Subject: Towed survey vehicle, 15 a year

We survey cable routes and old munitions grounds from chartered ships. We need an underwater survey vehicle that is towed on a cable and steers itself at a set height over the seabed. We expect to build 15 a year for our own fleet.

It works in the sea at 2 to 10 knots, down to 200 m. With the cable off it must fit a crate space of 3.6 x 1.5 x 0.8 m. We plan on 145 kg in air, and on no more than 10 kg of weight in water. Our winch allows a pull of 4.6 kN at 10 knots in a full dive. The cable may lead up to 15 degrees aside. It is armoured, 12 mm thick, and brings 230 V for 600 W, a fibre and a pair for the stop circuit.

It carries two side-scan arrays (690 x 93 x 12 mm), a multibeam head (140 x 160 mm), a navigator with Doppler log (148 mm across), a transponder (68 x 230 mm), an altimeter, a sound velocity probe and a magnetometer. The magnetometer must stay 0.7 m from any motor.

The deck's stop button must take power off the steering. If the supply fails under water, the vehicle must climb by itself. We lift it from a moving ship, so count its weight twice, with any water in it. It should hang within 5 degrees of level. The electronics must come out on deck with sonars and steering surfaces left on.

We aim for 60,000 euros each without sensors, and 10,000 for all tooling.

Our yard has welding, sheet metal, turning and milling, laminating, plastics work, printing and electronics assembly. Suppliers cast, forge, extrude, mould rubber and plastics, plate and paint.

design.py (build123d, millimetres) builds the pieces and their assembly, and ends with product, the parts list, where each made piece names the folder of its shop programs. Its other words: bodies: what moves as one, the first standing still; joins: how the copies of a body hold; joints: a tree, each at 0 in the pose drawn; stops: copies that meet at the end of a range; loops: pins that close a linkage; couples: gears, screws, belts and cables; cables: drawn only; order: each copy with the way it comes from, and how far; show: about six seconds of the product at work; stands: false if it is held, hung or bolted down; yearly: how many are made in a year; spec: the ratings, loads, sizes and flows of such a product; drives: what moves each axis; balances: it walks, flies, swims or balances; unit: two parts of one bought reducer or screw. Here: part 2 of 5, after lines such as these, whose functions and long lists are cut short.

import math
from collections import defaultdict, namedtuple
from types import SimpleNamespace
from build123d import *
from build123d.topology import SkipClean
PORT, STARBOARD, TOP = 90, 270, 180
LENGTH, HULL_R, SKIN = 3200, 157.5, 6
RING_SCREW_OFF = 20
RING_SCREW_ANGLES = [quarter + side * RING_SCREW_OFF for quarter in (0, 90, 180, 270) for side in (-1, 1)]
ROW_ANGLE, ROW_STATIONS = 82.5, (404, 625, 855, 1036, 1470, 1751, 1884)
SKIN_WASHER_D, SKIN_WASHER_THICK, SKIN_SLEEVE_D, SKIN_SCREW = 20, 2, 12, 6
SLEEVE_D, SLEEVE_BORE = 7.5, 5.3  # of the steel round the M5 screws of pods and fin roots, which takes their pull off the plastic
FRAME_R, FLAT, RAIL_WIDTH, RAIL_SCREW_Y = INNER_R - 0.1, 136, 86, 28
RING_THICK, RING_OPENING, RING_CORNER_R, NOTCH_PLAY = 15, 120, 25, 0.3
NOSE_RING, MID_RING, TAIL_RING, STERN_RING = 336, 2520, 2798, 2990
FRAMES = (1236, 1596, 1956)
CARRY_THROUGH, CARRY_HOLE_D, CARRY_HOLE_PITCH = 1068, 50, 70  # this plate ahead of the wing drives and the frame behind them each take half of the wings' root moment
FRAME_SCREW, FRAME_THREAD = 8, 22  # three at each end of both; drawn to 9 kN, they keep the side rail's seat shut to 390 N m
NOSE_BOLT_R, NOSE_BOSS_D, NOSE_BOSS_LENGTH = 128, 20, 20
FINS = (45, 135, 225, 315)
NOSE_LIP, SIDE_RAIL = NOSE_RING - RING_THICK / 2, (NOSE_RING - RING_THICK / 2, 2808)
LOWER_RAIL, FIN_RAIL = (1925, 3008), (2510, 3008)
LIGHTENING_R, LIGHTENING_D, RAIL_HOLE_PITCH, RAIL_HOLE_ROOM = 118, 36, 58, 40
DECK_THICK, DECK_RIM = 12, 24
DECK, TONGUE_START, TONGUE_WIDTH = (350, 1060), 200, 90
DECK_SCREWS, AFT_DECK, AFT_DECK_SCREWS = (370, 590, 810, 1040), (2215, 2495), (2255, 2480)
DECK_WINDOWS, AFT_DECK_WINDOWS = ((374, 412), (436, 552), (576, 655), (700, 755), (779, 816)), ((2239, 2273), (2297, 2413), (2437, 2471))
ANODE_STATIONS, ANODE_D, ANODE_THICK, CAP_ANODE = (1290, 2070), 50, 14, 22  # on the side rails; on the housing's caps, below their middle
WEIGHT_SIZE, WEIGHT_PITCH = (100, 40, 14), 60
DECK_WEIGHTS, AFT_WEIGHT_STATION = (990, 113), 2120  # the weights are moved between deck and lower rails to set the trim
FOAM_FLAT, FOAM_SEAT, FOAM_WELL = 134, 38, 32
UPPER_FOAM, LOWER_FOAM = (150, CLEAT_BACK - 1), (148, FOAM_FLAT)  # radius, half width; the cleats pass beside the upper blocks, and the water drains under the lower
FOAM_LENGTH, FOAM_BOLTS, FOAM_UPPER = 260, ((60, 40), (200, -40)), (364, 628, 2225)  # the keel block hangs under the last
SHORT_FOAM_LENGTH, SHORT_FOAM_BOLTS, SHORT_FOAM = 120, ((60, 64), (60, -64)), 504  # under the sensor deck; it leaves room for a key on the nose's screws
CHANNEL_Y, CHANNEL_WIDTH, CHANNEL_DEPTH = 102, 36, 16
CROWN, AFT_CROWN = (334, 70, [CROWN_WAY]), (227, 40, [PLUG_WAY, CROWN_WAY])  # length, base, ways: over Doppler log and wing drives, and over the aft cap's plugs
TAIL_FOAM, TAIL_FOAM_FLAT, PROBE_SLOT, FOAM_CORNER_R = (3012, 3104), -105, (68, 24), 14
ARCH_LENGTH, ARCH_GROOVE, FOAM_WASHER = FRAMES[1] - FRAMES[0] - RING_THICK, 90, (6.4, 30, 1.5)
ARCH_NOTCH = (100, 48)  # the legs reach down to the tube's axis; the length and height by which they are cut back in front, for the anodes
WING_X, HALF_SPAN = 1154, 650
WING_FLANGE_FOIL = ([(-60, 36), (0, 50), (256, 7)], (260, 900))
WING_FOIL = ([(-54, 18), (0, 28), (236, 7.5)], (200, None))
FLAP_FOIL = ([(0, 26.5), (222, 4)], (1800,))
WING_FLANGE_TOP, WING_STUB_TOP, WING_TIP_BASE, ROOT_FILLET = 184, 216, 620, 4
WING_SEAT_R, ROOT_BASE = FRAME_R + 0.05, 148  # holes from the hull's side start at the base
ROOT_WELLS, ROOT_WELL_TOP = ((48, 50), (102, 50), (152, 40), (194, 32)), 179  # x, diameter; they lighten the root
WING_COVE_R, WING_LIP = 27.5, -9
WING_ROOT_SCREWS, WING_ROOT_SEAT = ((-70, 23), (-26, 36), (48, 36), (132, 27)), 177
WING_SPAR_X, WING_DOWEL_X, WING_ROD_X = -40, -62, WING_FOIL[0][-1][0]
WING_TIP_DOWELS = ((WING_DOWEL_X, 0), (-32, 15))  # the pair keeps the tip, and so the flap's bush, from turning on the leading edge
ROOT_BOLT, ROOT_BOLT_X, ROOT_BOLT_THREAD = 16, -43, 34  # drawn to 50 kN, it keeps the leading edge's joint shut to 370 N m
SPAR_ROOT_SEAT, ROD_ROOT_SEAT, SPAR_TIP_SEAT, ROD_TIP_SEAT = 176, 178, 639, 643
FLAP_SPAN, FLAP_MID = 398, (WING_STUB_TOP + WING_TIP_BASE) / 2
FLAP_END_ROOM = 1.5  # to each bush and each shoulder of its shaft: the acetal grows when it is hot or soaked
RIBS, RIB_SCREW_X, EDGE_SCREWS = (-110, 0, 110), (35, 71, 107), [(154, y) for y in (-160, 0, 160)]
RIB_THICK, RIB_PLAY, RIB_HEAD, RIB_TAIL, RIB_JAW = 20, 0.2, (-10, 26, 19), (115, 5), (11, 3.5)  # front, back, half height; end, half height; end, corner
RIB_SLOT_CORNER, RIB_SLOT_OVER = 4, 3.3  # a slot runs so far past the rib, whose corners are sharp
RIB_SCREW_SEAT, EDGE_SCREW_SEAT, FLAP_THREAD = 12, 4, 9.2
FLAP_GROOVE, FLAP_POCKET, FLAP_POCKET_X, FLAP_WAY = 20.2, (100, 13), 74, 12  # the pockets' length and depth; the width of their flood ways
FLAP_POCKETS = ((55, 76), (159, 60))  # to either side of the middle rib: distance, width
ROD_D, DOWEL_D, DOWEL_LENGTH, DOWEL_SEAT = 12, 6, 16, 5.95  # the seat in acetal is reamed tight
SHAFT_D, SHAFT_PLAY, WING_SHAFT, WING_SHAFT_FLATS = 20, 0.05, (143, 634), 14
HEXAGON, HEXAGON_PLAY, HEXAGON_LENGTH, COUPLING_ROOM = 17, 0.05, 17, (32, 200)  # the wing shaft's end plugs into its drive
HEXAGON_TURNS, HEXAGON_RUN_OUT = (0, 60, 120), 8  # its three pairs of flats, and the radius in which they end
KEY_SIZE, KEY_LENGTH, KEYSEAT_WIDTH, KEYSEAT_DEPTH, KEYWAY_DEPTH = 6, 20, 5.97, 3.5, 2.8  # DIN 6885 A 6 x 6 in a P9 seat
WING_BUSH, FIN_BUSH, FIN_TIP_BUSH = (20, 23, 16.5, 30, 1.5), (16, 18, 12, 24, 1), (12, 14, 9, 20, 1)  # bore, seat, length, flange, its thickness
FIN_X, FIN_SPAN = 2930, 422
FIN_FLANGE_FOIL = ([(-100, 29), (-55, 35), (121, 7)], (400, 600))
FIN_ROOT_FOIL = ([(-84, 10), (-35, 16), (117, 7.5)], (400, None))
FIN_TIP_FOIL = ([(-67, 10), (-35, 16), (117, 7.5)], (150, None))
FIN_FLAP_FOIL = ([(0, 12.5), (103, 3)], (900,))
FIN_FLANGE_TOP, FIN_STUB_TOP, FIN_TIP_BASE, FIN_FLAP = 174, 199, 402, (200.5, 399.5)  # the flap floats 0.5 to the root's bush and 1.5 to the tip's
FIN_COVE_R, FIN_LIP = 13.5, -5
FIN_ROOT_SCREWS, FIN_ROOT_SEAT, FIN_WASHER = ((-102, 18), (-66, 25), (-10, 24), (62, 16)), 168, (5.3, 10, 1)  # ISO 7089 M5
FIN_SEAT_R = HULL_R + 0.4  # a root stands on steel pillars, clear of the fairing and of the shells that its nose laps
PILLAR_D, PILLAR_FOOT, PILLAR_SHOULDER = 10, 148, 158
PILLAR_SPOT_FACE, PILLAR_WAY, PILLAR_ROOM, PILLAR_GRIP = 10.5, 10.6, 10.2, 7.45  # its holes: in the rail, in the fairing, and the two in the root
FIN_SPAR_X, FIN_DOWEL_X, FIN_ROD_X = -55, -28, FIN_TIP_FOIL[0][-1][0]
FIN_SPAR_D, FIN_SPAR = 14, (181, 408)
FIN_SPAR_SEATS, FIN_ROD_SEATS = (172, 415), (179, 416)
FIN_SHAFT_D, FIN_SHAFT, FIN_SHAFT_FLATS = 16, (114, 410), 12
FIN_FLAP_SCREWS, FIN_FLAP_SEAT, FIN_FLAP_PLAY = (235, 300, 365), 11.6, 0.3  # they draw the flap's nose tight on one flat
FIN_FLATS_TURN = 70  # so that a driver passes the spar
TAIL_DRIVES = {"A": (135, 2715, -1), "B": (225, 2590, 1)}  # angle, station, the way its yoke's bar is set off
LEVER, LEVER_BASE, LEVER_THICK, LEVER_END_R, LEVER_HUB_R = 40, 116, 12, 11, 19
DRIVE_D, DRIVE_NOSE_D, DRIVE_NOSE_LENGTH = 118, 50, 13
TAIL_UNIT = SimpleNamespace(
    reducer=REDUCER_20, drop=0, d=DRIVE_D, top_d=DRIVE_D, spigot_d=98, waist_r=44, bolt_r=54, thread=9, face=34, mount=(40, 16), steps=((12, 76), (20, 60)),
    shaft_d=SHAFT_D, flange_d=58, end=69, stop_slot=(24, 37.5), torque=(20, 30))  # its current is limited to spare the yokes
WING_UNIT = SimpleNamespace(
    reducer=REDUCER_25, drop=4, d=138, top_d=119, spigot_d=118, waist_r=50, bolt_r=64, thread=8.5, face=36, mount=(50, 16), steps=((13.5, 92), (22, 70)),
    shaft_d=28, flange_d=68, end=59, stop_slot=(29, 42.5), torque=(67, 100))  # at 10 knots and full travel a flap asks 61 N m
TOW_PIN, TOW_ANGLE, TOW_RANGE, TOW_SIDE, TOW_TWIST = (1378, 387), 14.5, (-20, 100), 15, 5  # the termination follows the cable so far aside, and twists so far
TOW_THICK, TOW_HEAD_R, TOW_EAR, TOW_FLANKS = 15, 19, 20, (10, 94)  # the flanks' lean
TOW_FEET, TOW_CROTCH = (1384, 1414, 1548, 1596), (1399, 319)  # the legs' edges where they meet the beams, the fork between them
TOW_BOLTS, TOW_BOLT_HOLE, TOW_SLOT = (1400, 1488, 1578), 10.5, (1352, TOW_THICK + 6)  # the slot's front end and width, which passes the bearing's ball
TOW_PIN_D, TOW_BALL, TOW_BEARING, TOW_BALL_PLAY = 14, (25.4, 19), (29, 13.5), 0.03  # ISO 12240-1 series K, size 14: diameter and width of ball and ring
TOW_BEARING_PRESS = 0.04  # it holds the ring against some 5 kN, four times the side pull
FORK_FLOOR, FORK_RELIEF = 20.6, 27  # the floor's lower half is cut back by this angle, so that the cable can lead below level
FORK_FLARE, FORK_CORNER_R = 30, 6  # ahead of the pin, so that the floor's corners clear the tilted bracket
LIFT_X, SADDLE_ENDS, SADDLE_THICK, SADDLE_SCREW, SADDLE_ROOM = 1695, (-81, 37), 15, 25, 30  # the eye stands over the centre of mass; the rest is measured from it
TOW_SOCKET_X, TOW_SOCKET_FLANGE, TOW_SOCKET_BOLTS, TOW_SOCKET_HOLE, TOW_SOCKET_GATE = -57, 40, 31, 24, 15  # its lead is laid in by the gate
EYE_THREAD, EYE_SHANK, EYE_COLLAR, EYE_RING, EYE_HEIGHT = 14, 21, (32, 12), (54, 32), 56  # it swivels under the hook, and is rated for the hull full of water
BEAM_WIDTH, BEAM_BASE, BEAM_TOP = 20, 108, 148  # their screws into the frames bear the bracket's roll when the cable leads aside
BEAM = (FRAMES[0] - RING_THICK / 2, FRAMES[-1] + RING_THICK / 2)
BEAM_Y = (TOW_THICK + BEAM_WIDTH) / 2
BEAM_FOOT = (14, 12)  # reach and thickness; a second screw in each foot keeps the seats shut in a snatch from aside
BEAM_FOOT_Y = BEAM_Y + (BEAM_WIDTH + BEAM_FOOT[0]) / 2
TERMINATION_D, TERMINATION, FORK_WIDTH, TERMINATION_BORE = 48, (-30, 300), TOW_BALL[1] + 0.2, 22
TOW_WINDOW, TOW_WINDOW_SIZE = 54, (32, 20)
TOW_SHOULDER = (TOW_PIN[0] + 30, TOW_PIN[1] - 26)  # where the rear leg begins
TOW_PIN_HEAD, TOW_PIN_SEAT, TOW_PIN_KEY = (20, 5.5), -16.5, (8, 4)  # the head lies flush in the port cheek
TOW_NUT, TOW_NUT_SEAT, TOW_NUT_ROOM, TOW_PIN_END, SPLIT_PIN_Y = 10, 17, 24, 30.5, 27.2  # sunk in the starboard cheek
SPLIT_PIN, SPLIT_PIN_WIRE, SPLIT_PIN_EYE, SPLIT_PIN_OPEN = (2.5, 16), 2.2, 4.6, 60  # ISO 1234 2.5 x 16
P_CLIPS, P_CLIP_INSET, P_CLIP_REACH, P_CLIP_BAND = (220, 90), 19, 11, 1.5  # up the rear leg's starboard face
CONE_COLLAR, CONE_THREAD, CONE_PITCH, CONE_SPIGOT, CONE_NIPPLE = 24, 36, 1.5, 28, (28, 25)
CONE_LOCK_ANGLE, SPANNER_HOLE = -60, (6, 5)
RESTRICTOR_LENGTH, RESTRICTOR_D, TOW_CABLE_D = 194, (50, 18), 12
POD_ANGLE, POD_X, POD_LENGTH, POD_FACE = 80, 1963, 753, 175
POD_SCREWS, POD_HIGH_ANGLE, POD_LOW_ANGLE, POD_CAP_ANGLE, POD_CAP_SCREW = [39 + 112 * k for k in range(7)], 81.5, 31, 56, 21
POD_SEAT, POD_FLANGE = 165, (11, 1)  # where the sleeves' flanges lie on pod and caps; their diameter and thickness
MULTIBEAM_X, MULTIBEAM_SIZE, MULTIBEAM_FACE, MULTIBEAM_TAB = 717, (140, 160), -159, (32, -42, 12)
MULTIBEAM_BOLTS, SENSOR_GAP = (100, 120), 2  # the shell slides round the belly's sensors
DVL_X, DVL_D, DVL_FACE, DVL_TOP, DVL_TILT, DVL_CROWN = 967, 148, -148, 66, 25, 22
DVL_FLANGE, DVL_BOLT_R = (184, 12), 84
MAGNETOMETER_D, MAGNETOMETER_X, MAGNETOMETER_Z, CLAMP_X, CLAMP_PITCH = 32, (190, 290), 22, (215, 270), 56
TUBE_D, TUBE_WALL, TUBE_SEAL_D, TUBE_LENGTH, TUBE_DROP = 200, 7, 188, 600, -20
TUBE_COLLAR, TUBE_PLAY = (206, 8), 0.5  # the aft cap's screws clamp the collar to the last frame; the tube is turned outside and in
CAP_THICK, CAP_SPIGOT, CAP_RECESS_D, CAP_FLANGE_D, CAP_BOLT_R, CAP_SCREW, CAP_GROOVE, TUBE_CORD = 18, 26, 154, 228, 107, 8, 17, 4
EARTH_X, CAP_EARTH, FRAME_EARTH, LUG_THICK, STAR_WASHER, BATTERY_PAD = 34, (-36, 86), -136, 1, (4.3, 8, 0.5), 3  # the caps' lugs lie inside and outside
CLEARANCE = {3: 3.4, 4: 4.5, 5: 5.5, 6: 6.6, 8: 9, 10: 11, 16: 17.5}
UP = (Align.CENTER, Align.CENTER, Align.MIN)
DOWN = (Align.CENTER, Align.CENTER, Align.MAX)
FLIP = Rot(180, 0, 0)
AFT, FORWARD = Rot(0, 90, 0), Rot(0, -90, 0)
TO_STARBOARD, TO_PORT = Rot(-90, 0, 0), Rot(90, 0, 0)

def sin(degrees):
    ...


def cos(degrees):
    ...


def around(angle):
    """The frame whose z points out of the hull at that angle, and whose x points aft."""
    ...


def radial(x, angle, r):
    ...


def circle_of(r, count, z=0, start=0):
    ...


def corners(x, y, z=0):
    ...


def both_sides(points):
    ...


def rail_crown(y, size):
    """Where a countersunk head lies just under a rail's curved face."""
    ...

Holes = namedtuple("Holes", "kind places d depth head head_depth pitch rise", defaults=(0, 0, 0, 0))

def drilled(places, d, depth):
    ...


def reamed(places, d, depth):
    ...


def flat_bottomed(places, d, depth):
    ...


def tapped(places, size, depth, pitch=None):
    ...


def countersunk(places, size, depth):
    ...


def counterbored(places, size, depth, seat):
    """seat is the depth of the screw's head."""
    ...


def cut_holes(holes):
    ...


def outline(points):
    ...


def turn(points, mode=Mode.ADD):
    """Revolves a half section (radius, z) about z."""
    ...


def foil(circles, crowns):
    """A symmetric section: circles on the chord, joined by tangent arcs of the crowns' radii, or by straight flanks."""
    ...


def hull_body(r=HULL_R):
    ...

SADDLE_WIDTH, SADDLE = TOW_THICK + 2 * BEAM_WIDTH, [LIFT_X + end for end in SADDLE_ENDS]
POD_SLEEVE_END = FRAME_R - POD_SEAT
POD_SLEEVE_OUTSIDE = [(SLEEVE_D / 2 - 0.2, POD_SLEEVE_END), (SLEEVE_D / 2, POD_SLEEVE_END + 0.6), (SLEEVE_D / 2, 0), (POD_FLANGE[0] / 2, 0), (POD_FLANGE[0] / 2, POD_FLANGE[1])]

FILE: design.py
def make_pod_sleeve():
    """It stands on the rail and takes the screw's pull; its flange keeps the pod on the shell, and lets both slide."""
    return make_turned(POD_SLEEVE_OUTSIDE + [(SLEEVE_BORE / 2, POD_FLANGE[1]), (SLEEVE_BORE / 2, POD_SLEEVE_END)])


# ---------------------------------------------------------------- wings and fins: x along the chord, z out from the hull's axis
def root_screws(screws, z):
    return [Pos(x, y, z) for x, y in both_sides(screws)]


def from_hull(x, size, top, seat):
    """A counterbored hole that is drilled from the hull's side of a root."""
    return counterbored([Pos(x, 0, ROOT_BASE) * FLIP], size, top - ROOT_BASE + 1, seat - ROOT_BASE)


WING_BLEND_TOP = WING_FLANGE_TOP + ROOT_FILLET
WING_ROOT_HOLES = [
    counterbored(root_screws(WING_ROOT_SCREWS, WING_BLEND_TOP), 6, WING_BLEND_TOP - WING_SEAT_R + 7, WING_BLEND_TOP - WING_ROOT_SEAT),
    reamed([Pos(0, 0, WING_STUB_TOP)], WING_BUSH[1], WING_STUB_TOP - COUPLING_ROOM[1] + 1),
    reamed([Pos(WING_DOWEL_X, 0, WING_STUB_TOP)], DOWEL_D, DOWEL_LENGTH / 2 + 1),
    flat_bottomed([Pos(0, 0, ROOT_BASE) * FLIP], COUPLING_ROOM[0], COUPLING_ROOM[1] - ROOT_BASE),
    *(flat_bottomed([Pos(x, 0, ROOT_BASE) * FLIP], d, ROOT_WELL_TOP - ROOT_BASE) for x, d in ROOT_WELLS),
    from_hull(ROOT_BOLT_X, ROOT_BOLT, WING_STUB_TOP, SPAR_ROOT_SEAT),
    from_hull(WING_ROD_X, 5, WING_STUB_TOP, ROD_ROOT_SEAT),
]


def make_wing_root():
    """It stands on the side rail, through the shells."""
    with BuildPart() as root:
        extrude(Pos(0, 0, WING_FLANGE_TOP) * foil(*WING_FLANGE_FOIL), WING_FLANGE_TOP - FLAT, dir=(0, 0, -1))
        extrude(Pos(0, 0, WING_FLANGE_TOP) * foil(*WING_FOIL), WING_STUB_TOP - WING_FLANGE_TOP, dir=(0, 0, 1))
        flange = root.faces().filter_by(Plane.XY).filter_by_position(Axis.Z, WING_FLANGE_TOP - 1, WING_FLANGE_TOP + 1)[0]
        fillet(flange.inner_wires()[0].edges(), ROOT_FILLET)
        add(hull_body(WING_SEAT_R), mode=Mode.SUBTRACT)
        cut_holes(WING_ROOT_HOLES)
    return root.part


def leading_edge(shape, cove, lip):
    """The part of a foil ahead of its flap."""
    with BuildSketch() as section:
        add(foil(*shape))
        with Locations((lip, 0)):
            Rectangle(HULL_R * 2, HULL_R, align=(Align.MIN, Align.CENTER), mode=Mode.SUBTRACT)
        Circle(cove, mode=Mode.SUBTRACT)
    return section.sketch


WING_NOSE_ENDS = (Pos(0, 0, WING_STUB_TOP) * FLIP, Pos(0, 0, WING_TIP_BASE))
WING_NOSE_HOLES = [
    tapped([WING_NOSE_ENDS[0] * Pos(ROOT_BOLT_X, 0)], ROOT_BOLT, ROOT_BOLT_THREAD),
    tapped([WING_NOSE_ENDS[1] * Pos(WING_SPAR_X, 0)], 10, 24),
    reamed([WING_NOSE_ENDS[0] * Pos(WING_DOWEL_X, 0), *(WING_NOSE_ENDS[1] * Pos(x, y) for x, y in WING_TIP_DOWELS)], DOWEL_D, DOWEL_LENGTH / 2 + 1),
]


def make_wing_leading_edge():
    with BuildPart() as edge:
        extrude(Pos(0, 0, WING_STUB_TOP) * leading_edge(WING_FOIL, WING_COVE_R, WING_LIP), WING_TIP_BASE - WING_STUB_TOP, dir=(0, 0, 1))
        cut_holes(WING_NOSE_HOLES)
    return edge.part


WING_TIP_THICK = HALF_SPAN - WING_TIP_BASE
WING_TIP_HOLES = [
    counterbored([Pos(WING_SPAR_X, 0, HALF_SPAN)], 10, WING_TIP_THICK, HALF_SPAN - SPAR_TIP_SEAT),
    counterbored([Pos(WING_ROD_X, 0, HALF_SPAN)], 5, WING_TIP_THICK, HALF_SPAN - ROD_TIP_SEAT),
    drilled([Pos(0, 0, HALF_SPAN)], 8, WING_TIP_THICK / 2),  # flushes the bush
    drilled([Pos(WING_DOWEL_X, 0, HALF_SPAN)], 5, WING_TIP_THICK - DOWEL_LENGTH / 2),  # for driving the dowel out
    reamed([Pos(x, y, WING_TIP_BASE) * FLIP for x, y in WING_TIP_DOWELS], DOWEL_SEAT, DOWEL_LENGTH / 2 + 1),
    reamed([Pos(0, 0, WING_TIP_BASE) * FLIP], WING_BUSH[1], WING_BUSH[2] + 1),
]


def make_wing_tip():
    with BuildPart() as tip:
        extrude(Pos(0, 0, WING_TIP_BASE) * foil(*WING_FOIL), WING_TIP_THICK, dir=(0, 0, 1))
        cut_holes(WING_TIP_HOLES)
    return tip.part


# A flap half lies on its parting face: x along the chord, y along the span.
FLAP_HALF_TOP = FLAP_FOIL[0][0][1]
RIB_SCREWS = [(x, y) for x in RIB_SCREW_X for y in RIBS]
FLAP_SKIN_HOLES = [counterbored([Pos(x, y, FLAP_HALF_TOP) for x, y in row], 4, FLAP_HALF_TOP, FLAP_HALF_TOP - seat) for row, seat in ((RIB_SCREWS, RIB_SCREW_SEAT), (EDGE_SCREWS, EDGE_SCREW_SEAT))]
FLAP_NUT_HOLES = [tapped([Pos(x, y, z) * FLIP for row, z in ((RIB_SCREWS, RIB_TAIL[1]), (EDGE_SCREWS, 0)) for x, y in row], 4, FLAP_THREAD)]
RIB_SLOTS = ((RIB_TAIL[0], RIB_TAIL[1]), (RIB_HEAD[1], RIB_HEAD[2] + RIB_PLAY))  # the end of the rib's tail or head, depth


def rib_slots(end):
    width = RIB_THICK + RIB_PLAY
    with BuildSketch() as slots:
        with Locations(*[((RIB_HEAD[0] + end) / 2, y) for y in RIBS]):
            RectangleRounded(end - RIB_HEAD[0] + 2 * RIB_SLOT_OVER, width, RIB_SLOT_CORNER)
    return slots.sketch


def flap_pockets():
    with BuildSketch() as pockets:
        for y, width in FLAP_POCKETS:
            with Locations((FLAP_POCKET_X, -y), (FLAP_POCKET_X, y)):
                RectangleRounded(FLAP_POCKET[0], width, 12)
    return pockets.sketch


def flap_ways():
    """From each pocket past the shaft and out of the nose, into the leading edge's cove. They are as deep as the pockets: the upper half's vent them, the lower half's flood and drain them."""
    front, back = -FLAP_HALF_TOP - FLAP_WAY / 2, FLAP_POCKET_X - FLAP_POCKET[0] / 2 + FLAP_WAY / 2
    with BuildSketch() as ways:
        with Locations(*both_sides([((front + back) / 2, y) for y, _ in FLAP_POCKETS])):
            SlotCenterToCenter(back - front, FLAP_WAY)
    return ways.sketch


def make_flap_half(holes):
    with BuildPart() as half:
        extrude(Plane.XZ * foil(*FLAP_FOIL), FLAP_SPAN / 2, both=True)
        split(bisect_by=Plane.XY)
        Box(FLAP_GROOVE, FLAP_SPAN, WING_SHAFT_FLATS, mode=Mode.SUBTRACT)  # for the shaft's flats
        for end, depth in RIB_SLOTS:
            extrude(rib_slots(end), depth, dir=(0, 0, 1), mode=Mode.SUBTRACT)
        for hollow in (flap_pockets(), flap_ways()):  # flooded
            extrude(hollow, FLAP_POCKET[1], dir=(0, 0, 1), mode=Mode.SUBTRACT)
        cut_holes(holes)
    return half.part


def make_lower_flap_half():
    return make_flap_half(FLAP_SKIN_HOLES)


def make_upper_flap_half():
    return make_flap_half(FLAP_NUT_HOLES)


def rib_outline():
    (front, back, head), (end, tail) = RIB_HEAD, RIB_TAIL
    half = [(front, head - 6), (front + 6, head), (back - 2, head), (back, tail), (end, tail)]
    return outline([(x, -z) for x, z in half] + half[::-1])


def rib_jaw():
    end, corner = RIB_JAW
    with BuildSketch() as jaw:
        with Locations((end, 0)):
            RectangleRounded(end - RIB_HEAD[0] + 8, WING_SHAFT_FLATS + SHAFT_PLAY, corner, align=(Align.MAX, Align.CENTER))
    return jaw.sketch


RIB_HOLES = [drilled([Pos(x, 0, RIB_TAIL[1]) for x in RIB_SCREW_X], CLEARANCE[4], 2 * RIB_TAIL[1])]


def make_flap_rib():
    """A spanner on the shaft's flats, which takes the torque into the flap."""
    with BuildPart() as rib:
        extrude(Plane.XZ * rib_outline(), RIB_THICK / 2, both=True)
        extrude(Plane.XZ * rib_jaw(), RIB_THICK, both=True, mode=Mode.SUBTRACT)
        cut_holes(RIB_HOLES)
    return rib.part


def round_bar(d, z0, z1, edge=0.5):
    return [(0, z0), (d / 2 - edge, z0), (d / 2, z0 + edge), (d / 2, z1 - edge), (d / 2 - edge, z1), (0, z1)]


def rod_holes(z0, z1, size, depth):
    return [tapped([Pos(0, 0, z0) * FLIP, Pos(0, 0, z1)], size, depth)]


RODS = {  # diameter, ends, thread, its depth
    "wing": (ROD_D, WING_STUB_TOP, WING_TIP_BASE, 5, 14),
    "fin": (ROD_D, FIN_STUB_TOP, FIN_TIP_BASE, 5, 14),
    "spar": (FIN_SPAR_D - SHAFT_PLAY, *FIN_SPAR, 6, 17),
}


def make_rod(d, z0, z1, size, depth):
    with BuildPart() as rod:
        turn(round_bar(d, z0, z1))
        cut_holes(rod_holes(z0, z1, size, depth))
    return rod.part


def make_wing_trailing_rod():
    return make_rod(*RODS["wing"])


def make_fin_trailing_rod():
    return make_rod(*RODS["fin"])


def make_fin_spar():
    return make_rod(*RODS["spar"])


def key_place(z):
    """The floor of a keyseat, which faces +x."""
    return Pos(SHAFT_D / 2 - KEYSEAT_DEPTH, 0, z) * AFT


def cut_keyseat(z):
    with BuildSketch(Plane(key_place(z))) as seat:
        SlotOverall(KEY_LENGTH, KEYSEAT_WIDTH)
    extrude(seat.sketch, KEY_SIZE, mode=Mode.SUBTRACT)


def cut_flats(across, z0, z1):
    with Locations(*[(0, side * (across / 2 + 5), z0) for side in (-1, 1)]):
        Box(30, 10, z1 - z0, align=UP, mode=Mode.SUBTRACT)


WING_SHAFT_LAND, LAND_WIDTH = FLAP_MID + FLAP_POCKETS[0][0], FLAP_WAY - RIB_PLAY  # left round in a flood way, it alone holds the flap endwise
WING_SHAFT_FLAT_ENDS = ((FLAP_MID - FLAP_SPAN / 2 - FLAP_END_ROOM, WING_SHAFT_LAND - LAND_WIDTH / 2), (WING_SHAFT_LAND + LAND_WIDTH / 2, FLAP_MID + FLAP_SPAN / 2 + FLAP_END_ROOM))


def hexagon(across):
    with BuildSketch() as sketch:
        RegularPolygon(across / 2, 6, major_radius=False)
    return sketch.sketch


def hexagon_flats():
    """What is cut away beside two opposite flats, (y, z)."""
    with BuildSketch() as flats:
        with Locations((0, WING_SHAFT[0])), GridLocations(HEXAGON - HEXAGON_PLAY + SHAFT_D, 0, 2, 1):
            RectangleRounded(SHAFT_D, 2 * (HEXAGON_LENGTH + HEXAGON_RUN_OUT), HEXAGON_RUN_OUT)
    return flats.sketch


def make_wing_shaft():
    with BuildPart() as shaft:
        turn(round_bar(SHAFT_D - SHAFT_PLAY, *WING_SHAFT, 2))
        for ends in WING_SHAFT_FLAT_ENDS:
            cut_flats(WING_SHAFT_FLATS, *ends)
        for angle in HEXAGON_TURNS:  # the hexagon passes the root's bush
            extrude(Rot(0, 0, angle) * (Plane.YZ * hexagon_flats()), SHAFT_D / 2, both=True, mode=Mode.SUBTRACT)
    return shaft.part


def keyed_bore():
    with BuildSketch() as bore:
        Circle(SHAFT_D / 2)
        Rectangle(SHAFT_D / 2 + KEYWAY_DEPTH, KEY_SIZE, align=(Align.MIN, Align.CENTER))
    return bore.sketch


PILLAR_TOP = FIN_ROOT_SEAT - FIN_WASHER[2]
FIN_ROOT_HOLES = [
    Holes("counterbore", root_screws(FIN_ROOT_SCREWS, FIN_FLANGE_TOP), PILLAR_GRIP, FIN_FLANGE_TOP - PILLAR_SHOULDER, PILLAR_ROOM, FIN_FLANGE_TOP - PILLAR_TOP),
    flat_bottomed([p * FLIP for p in root_screws(FIN_ROOT_SCREWS, ROOT_BASE)], PILLAR_ROOM, PILLAR_SHOULDER - ROOT_BASE),
    reamed([Pos(0, 0, FIN_STUB_TOP)], FIN_BUSH[1], FIN_STUB_TOP - HULL_R + 1),
    reamed([Pos(FIN_SPAR_X, 0, FIN_STUB_TOP)], FIN_SPAR_D, FIN_STUB_TOP - FIN_SPAR[0]),
    reamed([Pos(FIN_DOWEL_X, 0, FIN_STUB_TOP)], DOWEL_SEAT, DOWEL_LENGTH / 2 + 1),
    from_hull(FIN_SPAR_X, 6, FIN_SPAR[0], FIN_SPAR_SEATS[0]),
    from_hull(FIN_ROD_X, 5, FIN_STUB_TOP, FIN_ROD_SEATS[0]),
]


def make_fin_root():
    with BuildPart() as root:
        extrude(Pos(0, 0, FIN_FLANGE_TOP) * foil(*FIN_FLANGE_FOIL), FIN_FLANGE_TOP - FLAT, dir=(0, 0, -1))
        extrude(Pos(0, 0, FIN_FLANGE_TOP) * foil(*FIN_ROOT_FOIL), FIN_STUB_TOP - FIN_FLANGE_TOP, dir=(0, 0, 1))
        add(hull_body(FIN_SEAT_R), mode=Mode.SUBTRACT)
        cut_holes(FIN_ROOT_HOLES)
    return root.part


PILLAR_OUTSIDE = [(SLEEVE_D / 2 - 0.2, PILLAR_TOP), (SLEEVE_D / 2, PILLAR_TOP - 0.6), (SLEEVE_D / 2, PILLAR_SHOULDER), (PILLAR_D / 2, PILLAR_SHOULDER), (PILLAR_D / 2, PILLAR_FOOT)]


def make_fin_pillar():
    """The screw draws it on the rail, steel on metal; the root lies between its shoulder and the washer, and the fairing hangs on its foot."""
    return make_turned(PILLAR_OUTSIDE + [(SLEEVE_BORE / 2, PILLAR_FOOT), (SLEEVE_BORE / 2, PILLAR_TOP)])


def make_fin_leading_edge():
    with BuildPart() as edge:
        loft([Pos(0, 0, z) * leading_edge(shape, FIN_COVE_R, FIN_LIP) for z, shape in ((FIN_STUB_TOP, FIN_ROOT_FOIL), (FIN_TIP_BASE, FIN_TIP_FOIL))], ruled=True)
        cut_holes([drilled([Pos(FIN_SPAR_X, 0, FIN_TIP_BASE)], FIN_SPAR_D + 0.3, FIN_SPAN), drilled([Pos(FIN_DOWEL_X, 0, FIN_STUB_TOP) * FLIP], DOWEL_D + 0.3, DOWEL_LENGTH / 2 + 1)])
    return edge.part


FIN_FLATS = Rot(0, 0, FIN_FLATS_TURN)  # the shaft's own frame, whose flats face its y
FIN_FLAP_SEATS = [FIN_FLATS * Pos(0, FIN_FLAP_SEAT, z) * TO_STARBOARD for z in FIN_FLAP_SCREWS]


def make_fin_flap():
    with BuildPart() as flap:
        with BuildSketch(Plane.XY.offset(FIN_FLAP[0])):
            add(foil(*FIN_FLAP_FOIL))
        extrude(amount=FIN_FLAP[1] - FIN_FLAP[0])
        with BuildSketch(Plane(FIN_FLATS)):  # all the play lies on the far flat
            Circle((FIN_SHAFT_D + FIN_FLAP_PLAY) / 2)
            with Locations((0, -FIN_FLAP_PLAY / 2)):
                Rectangle(2 * FIN_SHAFT_D, FIN_SHAFT_FLATS + FIN_FLAP_PLAY, mode=Mode.INTERSECT)
        extrude(amount=FIN_SPAN, mode=Mode.SUBTRACT)
        cut_holes([countersunk(FIN_FLAP_SEATS, 4, FIN_FLAP_SEAT)])  # the heads lie in the leading edge's cove
    return flap.part


FIN_TIP_THICK = FIN_SPAN - FIN_TIP_BASE
FIN_TIP_HOLES = [
    counterbored([Pos(FIN_SPAR_X, 0, FIN_SPAN)], 6, FIN_SPAN - FIN_SPAR[1] + 1, FIN_SPAN - FIN_SPAR_SEATS[1]),
    counterbored([Pos(FIN_ROD_X, 0, FIN_SPAN)], 5, FIN_TIP_THICK, FIN_SPAN - FIN_ROD_SEATS[1]),
    reamed([Pos(FIN_SPAR_X, 0, FIN_TIP_BASE) * FLIP], FIN_SPAR_D, FIN_SPAR[1] - FIN_TIP_BASE),
    reamed([Pos(0, 0, FIN_TIP_BASE) * FLIP], FIN_TIP_BUSH[1], FIN_TIP_BUSH[2] + 1),
]


def make_fin_tip():
    with BuildPart() as tip:
        extrude(Pos(0, 0, FIN_TIP_BASE) * foil(*FIN_TIP_FOIL), FIN_TIP_THICK, dir=(0, 0, 1))
        cut_holes(FIN_TIP_HOLES)
    return tip.part


LEVER_MID, LEVER_TOP = LEVER_BASE + LEVER_THICK / 2, LEVER_BASE + LEVER_THICK
FIN_JOURNAL_R, FIN_TIP_JOURNAL_R = (FIN_SHAFT_D - SHAFT_PLAY) / 2, (FIN_TIP_BUSH[0] - SHAFT_PLAY) / 2
FIN_SHAFT_SECTION = round_bar(2 * FIN_JOURNAL_R, FIN_SHAFT[0], FIN_FLAP[1])[:-1] + [(FIN_TIP_JOURNAL_R, FIN_FLAP[1])] + round_bar(2 * FIN_TIP_JOURNAL_R, *FIN_SHAFT)[3:]
FIN_SHAFT_HOLES = [
    tapped([FIN_FLATS.inverse() * Pos(FIN_SHAFT_D / 2, 0, LEVER_MID) * AFT], 6, FIN_SHAFT_D),
    tapped([Pos(0, FIN_SHAFT_FLATS / 2, z) * TO_STARBOARD for z in FIN_FLAP_SCREWS], 4, FIN_SHAFT_FLATS),
]


def make_fin_shaft():
    with BuildPart() as shaft:
        turn(FIN_SHAFT_SECTION)
        cut_flats(FIN_SHAFT_FLATS, *FIN_FLAP)
        cut_holes(FIN_SHAFT_HOLES)
    return shaft.part


# ---------------------------------------------------------------- tow bracket and termination
def tow_outline():
    """The bracket from the side (x, z). The fork's floor meets the head's two flanks at the ends of the range."""
    def flank(angle, along):
        return (TOW_PIN[0] - TOW_HEAD_R * cos(angle) + along * sin(angle), TOW_PIN[1] + TOW_HEAD_R * sin(angle) + along * cos(angle))

    low, high = TOW_FLANKS
    with BuildSketch() as plate:
        with BuildLine():
            RadiusArc(flank(low, 0), flank(high, 0), TOW_HEAD_R)
            Polyline(flank(high, 0), flank(high, TOW_EAR - 6), TOW_SHOULDER, (TOW_FEET[3], BEAM_TOP), (TOW_FEET[3], BEAM_BASE + 2), (TOW_FEET[0], BEAM_BASE + 2), (TOW_FEET[0], BEAM_TOP), flank(low, -TOW_EAR - 8), flank(low, 0))
        make_face()
        with BuildSketch(mode=Mode.SUBTRACT) as gap:
            Polygon((TOW_FEET[1], BEAM_TOP), (TOW_FEET[2], BEAM_TOP), (TOW_CROTCH[0], TOW_CROTCH[1] + 6), align=None)
            fillet(gap.vertices(), 2)
    return plate.sketch


LEG_SLOPE = math.degrees(math.atan2(TOW_SHOULDER[1] - BEAM_TOP, TOW_FEET[3] - TOW_SHOULDER[0]))
REAR_LEG = Pos(TOW_FEET[3], TOW_THICK / 2, BEAM_TOP) * Rot(0, LEG_SLOPE, 0) * TO_STARBOARD  # x runs down its edge
P_CLIP_SEATS = [REAR_LEG * Pos(-up, P_CLIP_INSET) for up in P_CLIPS]
BEAM_MID = (BEAM_BASE + BEAM_TOP) / 2
TOW_HOLES = [
    reamed([Pos(TOW_PIN[0], TOW_THICK / 2, TOW_PIN[1]) * TO_STARBOARD], TOW_BEARING[0] - TOW_BEARING_PRESS, TOW_THICK),
    drilled([Pos(x, TOW_THICK / 2, BEAM_MID) * TO_STARBOARD for x in TOW_BOLTS], TOW_BOLT_HOLE, TOW_THICK),
    tapped(P_CLIP_SEATS, 4, 6),
]


def make_tow_bracket():
    with BuildPart() as bracket:
        extrude(Plane.XZ * tow_outline(), TOW_THICK / 2, both=True)
        cut_holes(TOW_HOLES)
    return bracket.part


# The termination's z runs up the cable from its pin, and its y along the pin.
CONE_LOCK = Pos(0, 0, TERMINATION[1] - 12) * Rot(0, 0, CONE_LOCK_ANGLE) * AFT
TERMINATION_HOLES = [
    reamed([Pos(0, TERMINATION_D / 2, 0) * TO_STARBOARD], TOW_PIN_D, TERMINATION_D),
    flat_bottomed([Pos(0, TERMINATION_D / 2, 0) * TO_STARBOARD], TOW_NUT_ROOM, TERMINATION_D / 2 - TOW_NUT_SEAT),
    flat_bottomed([Pos(0, -TERMINATION_D / 2, 0) * TO_PORT], TOW_PIN_HEAD[0] + 0.5, TERMINATION_D / 2 + TOW_PIN_SEAT),
    tapped([CONE_LOCK * Pos(0, 0, TERMINATION_D / 2)], 5, 8),
]
TERMINATION_SOCKET = TERMINATION[1] - CONE_SPIGOT - 5

def fork_slot():
    """The slot across the pin, (y, z). Its waist holds the ball, and its flanks behind the pin meet the bracket at the end of the side lead."""
    waist, mouth, lean = FORK_WIDTH / 2, TERMINATION[0] - 2 * FORK_CORNER_R, math.tan(math.radians(TOW_SIDE))
    land = (waist - 0.1 - TOW_THICK / 2 / cos(TOW_SIDE)) / lean
    half = [(waist - (mouth + land) * lean, mouth), (waist, -land), (waist, land), (waist + (FORK_FLOOR - land) * math.tan(math.radians(FORK_FLARE)), FORK_FLOOR)]
    with BuildSketch() as slot:
        add(outline(half + [(-y, z) for y, z in half[::-1]]))
        fillet([v for ends in (0, -1) for v in slot.vertices().group_by(Axis.Y)[ends]], FORK_CORNER_R)
    return slot.sketch


def make_termination():
    """The cable's core is spliced in its bore to a pigtail, whose bare end comes in by the window."""
    r, (aft, front) = TERMINATION_D / 2, TERMINATION
    with BuildPart() as body:
        turn([(0, aft), (r - 3, aft), (r, aft + 3), (r, front - 0.5), (r - 0.5, front), (0, front)])
        cut_holes([drilled([Pos(0, 0, front)], TERMINATION_BORE, front - TOW_WINDOW), drilled([Pos(0, 0, front)], CONE_THREAD, front - TERMINATION_SOCKET)])
        extrude(Plane.YZ * fork_slot(), r, both=True, mode=Mode.SUBTRACT)
        with Locations(Rot(0, FORK_RELIEF, 0) * Pos(0, 0, FORK_FLOOR)):
            Box(2 * TERMINATION_D, FORK_WIDTH, FORK_FLOOR - aft, align=DOWN, mode=Mode.SUBTRACT)
        with BuildSketch(Plane.XZ):
            with Locations((0, TOW_WINDOW)):
                SlotOverall(*TOW_WINDOW_SIZE, rotation=90)
        extrude(amount=r, both=True, mode=Mode.SUBTRACT)
        cut_holes(TERMINATION_HOLES)
    return body.part


CONE_RELIEF = 4
CONE_BORE = [(TOW_CABLE_D / 2, CONE_COLLAR + CONE_NIPPLE[1]), (TOW_CABLE_D / 2, CONE_COLLAR), (TERMINATION_BORE / 2 + 2, -CONE_SPIGOT)]


def cone_section():
    r, thread, nipple, end = TERMINATION_D / 2, CONE_THREAD / 2, CONE_NIPPLE[0] / 2, CONE_COLLAR + CONE_NIPPLE[1]
    return [(thread - 1.5, -CONE_SPIGOT), (thread, 1.5 - CONE_SPIGOT), (thread, -CONE_RELIEF), (thread - 1.5, -CONE_RELIEF), (thread - 1.5, 0), (r - 0.5, 0), (r, 0.5),
            (r, CONE_COLLAR), (nipple, CONE_COLLAR), (nipple, end - 1), (nipple - 1, end)]


CONE_SECTION = cone_section()
CONE_HOLES = [drilled([Rot(0, 0, CONE_LOCK_ANGLE) * Pos(TERMINATION_D / 2, 0, CONE_COLLAR / 2) * AFT], *SPANNER_HOLE)]  # for a pin spanner


def make_armour_cone():
    """The cable's armour is potted in its taper."""
    with BuildPart() as cone:
        turn(CONE_SECTION + CONE_BORE)
        cut_holes(CONE_HOLES)
    return cone.part


RESTRICTOR_SECTION = [(CONE_NIPPLE[0] / 2 + 0.05, 0), (RESTRICTOR_D[0] / 2, 0), (RESTRICTOR_D[0] / 2, 10), (RESTRICTOR_D[1] / 2, RESTRICTOR_LENGTH), (TOW_CABLE_D / 2, RESTRICTOR_LENGTH),
                      (TOW_CABLE_D / 2, CONE_NIPPLE[1] + 1), (CONE_NIPPLE[0] / 2 + 0.05, CONE_NIPPLE[1] + 1)]


def make_bend_restrictor():
    with BuildPart() as restrictor:
        turn(RESTRICTOR_SECTION)
    return restrictor.part


TOW_PIN_TOP, TOW_PIN_SHOULDER, TOW_PIN_RELIEF = TOW_PIN_SEAT - TOW_PIN_HEAD[1], TOW_NUT_SEAT + 0.05, 2.5
TOW_PIN_R, TOW_PIN_NECK_R = (TOW_PIN_D - SHAFT_PLAY) / 2, TOW_NUT / 2 - 1.1
TOW_PIN_SECTION = (round_bar(TOW_PIN_HEAD[0], TOW_PIN_TOP, 0)[:3] + [(TOW_PIN_HEAD[0] / 2, TOW_PIN_SEAT), (TOW_PIN_R, TOW_PIN_SEAT), (TOW_PIN_R, TOW_PIN_SHOULDER - 0.4)]
                   + [(TOW_PIN_R - 0.3, TOW_PIN_SHOULDER), (TOW_PIN_NECK_R, TOW_PIN_SHOULDER), (TOW_PIN_NECK_R, TOW_PIN_SHOULDER + TOW_PIN_RELIEF), (TOW_NUT / 2, TOW_PIN_SHOULDER + TOW_PIN_RELIEF)]
                   + round_bar(TOW_NUT, 0, TOW_PIN_END, 1)[3:])
SPLIT_PIN_SEAT = Pos(0, TOW_NUT / 2, SPLIT_PIN_Y) * TO_STARBOARD  # along the flow
TOW_PIN_HOLES = [drilled([SPLIT_PIN_SEAT], SPLIT_PIN[0], TOW_NUT)]


def make_tow_pin():
    """A shackle's bolt: the nut locks on its shoulder without pinching the fork, and a split pin keeps the nut."""
    with BuildPart() as pin:
        turn(TOW_PIN_SECTION)
        extrude(Pos(0, 0, TOW_PIN_TOP) * hexagon(TOW_PIN_KEY[0]), TOW_PIN_KEY[1], dir=(0, 0, 1), mode=Mode.SUBTRACT)
        cut_holes(TOW_PIN_HOLES + [drilled([Pos(0, 0, TOW_PIN_TOP) * FLIP], TOW_PIN_KEY[0], TOW_PIN_KEY[1] + 1)])
    return pin.part


# The saddle lies on the tow beams, with the lifting eye at its origin
SADDLE_SCREWS = corners(SADDLE_SCREW, BEAM_Y, SADDLE_THICK)
TOW_SOCKET_SCREWS = corners(TOW_SOCKET_BOLTS / 2, TOW_SOCKET_BOLTS / 2)
TOW_SOCKET = Pos(TOW_SOCKET_X, 0, SADDLE_THICK) * Rot(0, 0, 180)
SADDLE_HOLES = [
    countersunk(SADDLE_SCREWS, 6, SADDLE_THICK),
    tapped([Pos(0, 0, SADDLE_THICK)], EYE_THREAD, SADDLE_THICK),
    tapped([TOW_SOCKET * p for p in TOW_SOCKET_SCREWS], 4, 10),
]


def saddle_outline():
    with BuildSketch() as plate:
        with Locations((sum(SADDLE_ENDS) / 2, 0)):
            RectangleRounded(SADDLE_ENDS[1] - SADDLE_ENDS[0], SADDLE_WIDTH, 4)
        with Locations((TOW_SOCKET_X, 0)):
            Circle(TOW_SOCKET_HOLE / 2, mode=Mode.SUBTRACT)
            Rectangle(TOW_SOCKET_FLANGE, TOW_SOCKET_GATE, align=(Align.MAX, Align.CENTER), mode=Mode.SUBTRACT)
    return plate.sketch


def make_lifting_saddle():
    """It carries the eye by which the vehicle is lifted level, and the socket at which the tow cable is unplugged."""
    with BuildPart() as saddle:
        extrude(saddle_outline(), SADDLE_THICK, dir=(0, 0, 1))
        cut_holes(SADDLE_HOLES)
    return saddle.part


# ---------------------------------------------------------------- frame
# A rail lies along x at its stations, with z out from the hull's axis. One piece serves both sides, so its holes are symmetric.
def rail_section():
    with BuildSketch() as section:
        Circle(FRAME_R)
        with Locations((0, FLAT)):
            Rectangle(RAIL_WIDTH, HULL_R, align=(Align.CENTER, Align.MIN), mode=Mode.INTERSECT)
    return section.sketch


def on_rail(points, size=6):
    return [Pos(x, y, rail_crown(y, size)) for x, y in points]


def ring_screws(stations):
    return on_rail(both_sides([(x, RAIL_SCREW_Y) for x in stations]))


def frame_screws(stations):
    return on_rail([(x, way * RAIL_SCREW_Y) for x in stations for way in (-1, 0, 1)], FRAME_SCREW)


def drive_screws(station, unit):
    return on_rail(both_sides([(station + way * unit.mount[0], unit.mount[1]) for way in (-1, 1)]))


def slanted(stations, angle):
    """Radial holes, that angle to either side of a rail's middle."""
    return [Rot(side * angle, 0, 0) * Pos(x, 0, FRAME_R) for x in stations for side in (-1, 1)]


def under_root(station, screws):
    return [Pos(station + x, y, FRAME_R) for x, y in both_sides(screws)]


RAIL_THROUGH = FRAME_R - FLAT + 1
RAIL_BAY = 450
SIDE_RINGS, LOWER_RINGS, FIN_RINGS = (NOSE_RING, MID_RING, TAIL_RING), (FRAMES[-1], MID_RING, TAIL_RING, STERN_RING), (MID_RING, TAIL_RING, STERN_RING)
WEIGHT_SCREWS = [Pos(way * WEIGHT_PITCH / 2, 0) for way in (-1, 1)]
WEIGHTS = [Pos(DECK_WEIGHTS[0], side * DECK_WEIGHTS[1], DECK_THICK / 2) for side in (-1, 1)]
FIN_SEAT_HOLES = [tapped(under_root(FIN_X, FIN_ROOT_SCREWS), 5, RAIL_THROUGH), reamed([Pos(FIN_X, 0, FRAME_R)], FIN_BUSH[1], RAIL_THROUGH)]
SPOT_FACES = flat_bottomed(under_root(FIN_X, FIN_ROOT_SCREWS), PILLAR_SPOT_FACE, FRAME_R - PILLAR_FOOT)
RAILS = {
    "side": (SIDE_RAIL, [
        countersunk(ring_screws(SIDE_RINGS) + drive_screws(WING_X, WING_UNIT) + on_rail([(x, 0) for x in DECK_SCREWS]), 6, RAIL_THROUGH),
        countersunk(frame_screws((CARRY_THROUGH, *FRAMES)), FRAME_SCREW, RAIL_THROUGH),
        countersunk(on_rail([(x, 0) for x in AFT_DECK_SCREWS]), 5, RAIL_THROUGH),  # they clear the lower shell's edge
        tapped(under_root(WING_X, WING_ROOT_SCREWS) + [Pos(x, 0, FRAME_R) for x in ANODE_STATIONS], 6, RAIL_THROUGH),
        tapped(slanted(ROW_STATIONS, PORT - ROW_ANGLE), SKIN_SCREW, RAIL_THROUGH),
        tapped(slanted([POD_X + x for x in POD_SCREWS], PORT - POD_HIGH_ANGLE), 5, RAIL_THROUGH),
        flat_bottomed([Pos(WING_X, 0, FRAME_R)], DRIVE_NOSE_D, RAIL_THROUGH)]),
    "lower": (LOWER_RAIL, [
        countersunk(ring_screws(LOWER_RINGS), 6, RAIL_THROUGH),
        tapped([Pos(AFT_WEIGHT_STATION, 0, FRAME_R) * p for p in WEIGHT_SCREWS], 6, RAIL_THROUGH),
        tapped(slanted([POD_X + x for x in POD_SCREWS[:-1]], FINS[0] - POD_LOW_ANGLE), 5, RAIL_THROUGH),
        tapped(slanted([POD_X - POD_CAP_SCREW, POD_X + POD_LENGTH + POD_CAP_SCREW], POD_CAP_ANGLE - FINS[0]), 5, RAIL_THROUGH), *FIN_SEAT_HOLES]),
    "fin": (FIN_RAIL, [countersunk(ring_screws(FIN_RINGS) + [p for _, station, _ in TAIL_DRIVES.values() for p in drive_screws(station, TAIL_UNIT)], 6, RAIL_THROUGH), *FIN_SEAT_HOLES]),
}


def lightening(holes):
    """As many large holes as there is room for between a rail's other holes."""
    used, places = sorted({round(p.position.X) for h in holes for p in h.places}), []
    for a, b in zip(used, used[1:]):
        count = (b - a - 2 * RAIL_HOLE_ROOM) // RAIL_HOLE_PITCH + 1
        places += [Pos((a + b) / 2 + (k - (count - 1) / 2) * RAIL_HOLE_PITCH, 0, FRAME_R) for k in range(count)]
    return flat_bottomed(places, DRIVE_NOSE_D, RAIL_THROUGH)


for kind in ("side", "lower"):
    RAILS[kind][1].append(lightening(RAILS[kind][1]))


def make_rail(ends, holes, *spot_faces):
    bays = math.ceil((ends[1] - ends[0]) / RAIL_BAY)
    bay = (ends[1] - ends[0]) / bays
    with BuildPart() as rail, SkipClean():
        for k in range(bays):
            extrude(Plane.YZ.offset(ends[0] + k * bay) * rail_section(), bay, dir=(1, 0, 0), clean=False)
        cut_holes([*spot_faces, *holes])
    return rail.part


def make_side_rail():
    return make_rail(*RAILS["side"])


def make_lower_rail():
    return make_rail(*RAILS["lower"], SPOT_FACES)


def make_fin_rail():
    return make_rail(*RAILS["fin"], SPOT_FACES)


# Rings and frames stand about x = 0; their outlines are (y, z).
def notched_disc(rails):
    with BuildSketch() as disc:
        Circle(FRAME_R)
        with Locations(*[Rot(0, 0, TOP - angle) * Pos(0, FLAT) for angle in rails]):
            Rectangle(RAIL_WIDTH + NOTCH_PLAY, HULL_R, align=(Align.CENTER, Align.MIN), mode=Mode.SUBTRACT)
    return disc.sketch


def notch_holes(rails):
    return tapped([around(angle) * Pos(0, side * RAIL_SCREW_Y, FLAT) for angle in rails for side in (-1, 1)], 6, 15.5)


def rim_holes(angles):
    return tapped([radial(0, angle, FRAME_R) for angle in angles], SKIN_SCREW, 14)


RING_RAILS, FRAME_RAILS = (PORT, STARBOARD, *FINS), (PORT, STARBOARD, FINS[0], FINS[-1])
RING_HOLES = [notch_holes(RING_RAILS), rim_holes(RING_SCREW_ANGLES), drilled([radial(RING_THICK / 2, a, NOSE_BOLT_R) * AFT for a in FINS], CLEARANCE[6], RING_THICK)]
CAP_BOLTS, FRAME_LUG = circle_of(CAP_BOLT_R, 6, start=30), Pos(RING_THICK / 2, 0, FRAME_EARTH) * AFT
SIDE_RAIL_THREADS = tapped([around(angle) * Pos(0, p.position.Y, FLAT) for angle in (PORT, STARBOARD) for p in frame_screws([0])], FRAME_SCREW, FRAME_THREAD)
FRAME_HOLES = [
    SIDE_RAIL_THREADS,
    notch_holes(FRAME_RAILS[2:]),
    rim_holes((TOP - RING_SCREW_OFF, TOP + RING_SCREW_OFF)),
    tapped([Pos(0, side * y, BEAM_BASE) for y in (BEAM_Y, BEAM_FOOT_Y) for side in (-1, 1)], FRAME_SCREW, FRAME_THREAD),
    tapped([Pos(RING_THICK / 2, 0, TUBE_DROP) * AFT * bolt for bolt in CAP_BOLTS], 6, RING_THICK),
    tapped([FRAME_LUG], 4, 7),
]


def ring_outline():
    with BuildSketch() as opening:
        RegularPolygon(RING_OPENING, 8, major_radius=False, rotation=22.5)
        fillet(opening.vertices(), RING_CORNER_R)
    with BuildSketch() as ring:
        add(notched_disc(RING_RAILS))
        add(opening.sketch, mode=Mode.SUBTRACT)
    return ring.sketch


def frame_outline():
    with BuildSketch() as frame:
        add(notched_disc(FRAME_RAILS))
        with Locations((0, BEAM_BASE)):
            Rectangle(SADDLE_WIDTH + 2 * BEAM_FOOT[0] + NOTCH_PLAY, HULL_R, align=(Align.CENTER, Align.MIN), mode=Mode.SUBTRACT)
        with Locations((0, TUBE_DROP)):
            Circle(TUBE_D / 2 + TUBE_PLAY, mode=Mode.SUBTRACT)
        with PolarLocations(LIGHTENING_R, 2, start_angle=45, angular_range=180):
            Circle(LIGHTENING_D / 2, mode=Mode.SUBTRACT)
    return frame.sketch


def carry_through_outline():
    with BuildSketch() as plate:
        Rectangle(2 * FLAT, RAIL_WIDTH)
        with GridLocations(CARRY_HOLE_PITCH, 0, 3, 1):
            Circle(CARRY_HOLE_D / 2, mode=Mode.SUBTRACT)
    return plate.sketch


def make_bulkhead(shape, holes):
    with BuildPart() as plate:
        extrude(Plane.YZ * shape, RING_THICK / 2, both=True)
        cut_holes(holes)
    return plate.part


def make_ring():
    return make_bulkhead(ring_outline(), RING_HOLES)


def make_frame():
    return make_bulkhead(frame_outline(), FRAME_HOLES)


def make_carry_through():
    return make_bulkhead(carry_through_outline(), [SIDE_RAIL_THREADS])


def foam_bolts(stations, bolts):
    """Threads in a deck for the blocks above and below it."""
    return [Pos(start + x, y, DECK_THICK / 2) for start in stations for x, y in bolts]


def deck_edge_holes(stations, size):
    return tapped([radial(x, side, FLAT) for x in stations for side in (PORT, STARBOARD)], size, 16.5)


MULTIBEAM_SCREWS = corners(MULTIBEAM_BOLTS[0] / 2, MULTIBEAM_BOLTS[1] / 2)
DVL_SCREWS = circle_of(DVL_BOLT_R, 4, start=45)
CLAMP_SCREWS = [Pos(0, side * CLAMP_PITCH / 2) for side in (-1, 1)]
SENSOR_SCREWS = [Pos(x, 0, DECK_THICK / 2) * p for x, pattern in ((MULTIBEAM_X, MULTIBEAM_SCREWS), (DVL_X, DVL_SCREWS)) for p in pattern]
DECK_HOLES = [
    deck_edge_holes(DECK_SCREWS, 6),
    tapped(foam_bolts(FOAM_UPPER[:-1], FOAM_BOLTS) + foam_bolts([SHORT_FOAM], SHORT_FOAM_BOLTS) + [weight * p for weight in WEIGHTS for p in WEIGHT_SCREWS], 6, DECK_THICK),
    countersunk(SENSOR_SCREWS, 6, DECK_THICK),
    tapped([Pos(x, 0, DECK_THICK / 2) * p for x in CLAMP_X for p in CLAMP_SCREWS], 5, DECK_THICK),
]
AFT_DECK_HOLES = [deck_edge_holes(AFT_DECK_SCREWS, 5), tapped(foam_bolts(FOAM_UPPER[-1:], both_sides(FOAM_BOLTS)), 6, DECK_THICK)]


def deck_outline(ends, windows):
    with BuildSketch() as deck:
        with Locations((sum(ends) / 2, 0)):
            RectangleRounded(ends[1] - ends[0], 2 * FLAT, 3)
        for x0, x1 in windows:
            with Locations(((x0 + x1) / 2, 0)):
                RectangleRounded(x1 - x0, 2 * (FLAT - DECK_RIM), 12, mode=Mode.SUBTRACT)
    return deck.sketch


def sensor_deck_outline():
    with BuildSketch() as deck:
        add(deck_outline(DECK, DECK_WINDOWS))
        with Locations((TONGUE_START, 0)):  # carries the magnetometer in the nose
            RectangleRounded(DECK[0] - TONGUE_START + DECK_RIM / 2, TONGUE_WIDTH, 6, align=(Align.MIN, Align.CENTER))
        with Locations((DVL_X, 0)):
            Circle(DVL_D / 2 + 0.5, mode=Mode.SUBTRACT)
    return deck.sketch


def aft_deck_outline():
    return deck_outline(AFT_DECK, AFT_DECK_WINDOWS)


def make_deck(shape, holes):
    with BuildPart() as deck:
        extrude(shape, DECK_THICK / 2, both=True)
        cut_holes(holes)
    return deck.part


def make_sensor_deck():
    return make_deck(sensor_deck_outline(), DECK_HOLES)


def make_aft_deck():
    return make_deck(aft_deck_outline(), AFT_DECK_HOLES)


BEAM_SCREWS = [Pos(x, 0, BEAM_TOP) for x in FRAMES]
BEAM_HOLES = [
    countersunk(BEAM_SCREWS, FRAME_SCREW, BEAM_TOP - BEAM_BASE),
    drilled([Pos(x, BEAM_WIDTH / 2, BEAM_MID) * TO_STARBOARD for x in TOW_BOLTS], TOW_BOLT_HOLE, BEAM_WIDTH),
    tapped([Pos(LIFT_X + way * SADDLE_SCREW, 0, BEAM_TOP) for way in (-1, 1)], 6, 17),
]


def make_beam(side):
    """Its feet lie in the frames' notches, outboard of it."""
    foot_y = side * (BEAM_FOOT_Y - BEAM_Y)
    with BuildPart() as beam:
        with Locations((sum(BEAM) / 2, 0, BEAM_MID)):
            Box(BEAM[1] - BEAM[0], BEAM_WIDTH, BEAM_TOP - BEAM_BASE)
        with Locations(*[(x, foot_y, BEAM_BASE) for x in FRAMES]):
            Box(RING_THICK, *BEAM_FOOT, align=UP)
        cut_holes([*BEAM_HOLES, drilled([Pos(x, foot_y, BEAM_BASE + BEAM_FOOT[1]) for x in FRAMES], CLEARANCE[FRAME_SCREW], BEAM_FOOT[1])])
    return beam.part


def make_port_tow_beam():
    return make_beam(-1)


def make_starboard_tow_beam():
    return make_beam(1)


CLAMP_FOOT, CLAMP_TOP, CLAMP_SIZE = DECK_THICK / 2 + 0.5, MAGNETOMETER_Z + MAGNETOMETER_D / 2 + 6, (14, CLAMP_PITCH + 16)


def make_magnetometer_clamp():
    """Its feet stand just off the deck, so that the screws squeeze the tube."""
    with BuildPart() as clamp:
        with BuildSketch(Plane.YZ):
            with Locations((0, (CLAMP_FOOT + CLAMP_TOP) / 2)):
                RectangleRounded(CLAMP_SIZE[1], CLAMP_TOP - CLAMP_FOOT, 2)
            SlotCenterToCenter(2 * MAGNETOMETER_Z, MAGNETOMETER_D, rotation=90, mode=Mode.SUBTRACT)
        extrude(amount=CLAMP_SIZE[0] / 2, both=True)
        cut_holes([drilled([Pos(0, 0, CLAMP_TOP) * p for p in CLAMP_SCREWS], CLEARANCE[5], CLAMP_TOP)])
    return clamp.part


# ---------------------------------------------------------------- buoyancy
def foam_section(base, size, corner_rails=False):
    """What the shell and the rails leave free above a height, (y, z)."""
    with BuildSketch() as section:
        Circle(size[0])
        with Locations((0, base)):
            Rectangle(2 * size[1], HULL_R, align=(Align.CENTER, Align.MIN), mode=Mode.INTERSECT)
        if corner_rails:
            Rectangle(2 * FOAM_FLAT, 2 * FOAM_FLAT, rotation=FINS[0], mode=Mode.INTERSECT)
    return section.sketch


def foam_seats(bolts):
    return [Pos(x, y, DECK_THICK / 2 + FOAM_SEAT) for x, y in bolts]


def make_block(length, bolts, size, corner_rails=False):
    with BuildPart() as block:
        with BuildSketch(Plane.YZ):
            add(foam_section(DECK_THICK / 2, size, corner_rails))
            with Locations((-CHANNEL_Y, DECK_THICK / 2), (CHANNEL_Y, DECK_THICK / 2)):  # the leads run here
                Rectangle(CHANNEL_WIDTH, 2 * CHANNEL_DEPTH, mode=Mode.SUBTRACT)
        extrude(amount=length)
        cut_holes([drilled(foam_seats(bolts), 8, FOAM_SEAT), flat_bottomed([p * FLIP for p in foam_seats(bolts)], FOAM_WELL, size[0])])
    return block.part


def make_foam_block():
    return make_block(FOAM_LENGTH, FOAM_BOLTS, UPPER_FOAM)


def make_keel_foam_block():
    return make_block(FOAM_LENGTH, FOAM_BOLTS, LOWER_FOAM, corner_rails=True)


def make_short_foam_block():
    return make_block(SHORT_FOAM_LENGTH, SHORT_FOAM_BOLTS, LOWER_FOAM)


def make_crown(length, base, ways):
    """Glued to the end of a foam block, with which it is lifted out."""
    with BuildPart() as crown:
        with BuildSketch(Plane.YZ):
            add(foam_section(base, UPPER_FOAM))
            for way in ways:
                Rectangle(*way, align=(Align.CENTER, Align.MIN), mode=Mode.SUBTRACT)
        extrude(amount=length)
    return crown.part


def make_crown_foam():
    return make_crown(*CROWN)


def make_aft_crown_foam():
    return make_crown(*AFT_CROWN)


def make_foam_arch():
    with BuildPart() as arch:
        with BuildSketch(Plane.YZ):
            add(foam_section(TUBE_DROP, UPPER_FOAM))
            with Locations((0, TUBE_DROP)):
                Circle(TUBE_D / 2, mode=Mode.SUBTRACT)
            with Locations((0, BEAM_BASE)):
                Rectangle(ARCH_GROOVE, HULL_R, align=(Align.CENTER, Align.MIN), mode=Mode.SUBTRACT)
        extrude(amount=ARCH_LENGTH)
        with BuildSketch(Plane.XY.offset(TUBE_DROP)):
            Rectangle(ARCH_NOTCH[0], 2 * HULL_R, align=(Align.MIN, Align.CENTER))
        extrude(amount=ARCH_NOTCH[1], mode=Mode.SUBTRACT)
    return arch.part


def foam_disc(r):
    """Its flat passes the probe's collar and lets the stern drain, (y, z)."""
    with BuildSketch() as disc:
        Circle(r)
        split(bisect_by=Plane.XZ.offset(-TAIL_FOAM_FLAT), keep=Keep.BOTTOM)
    return disc.sketch
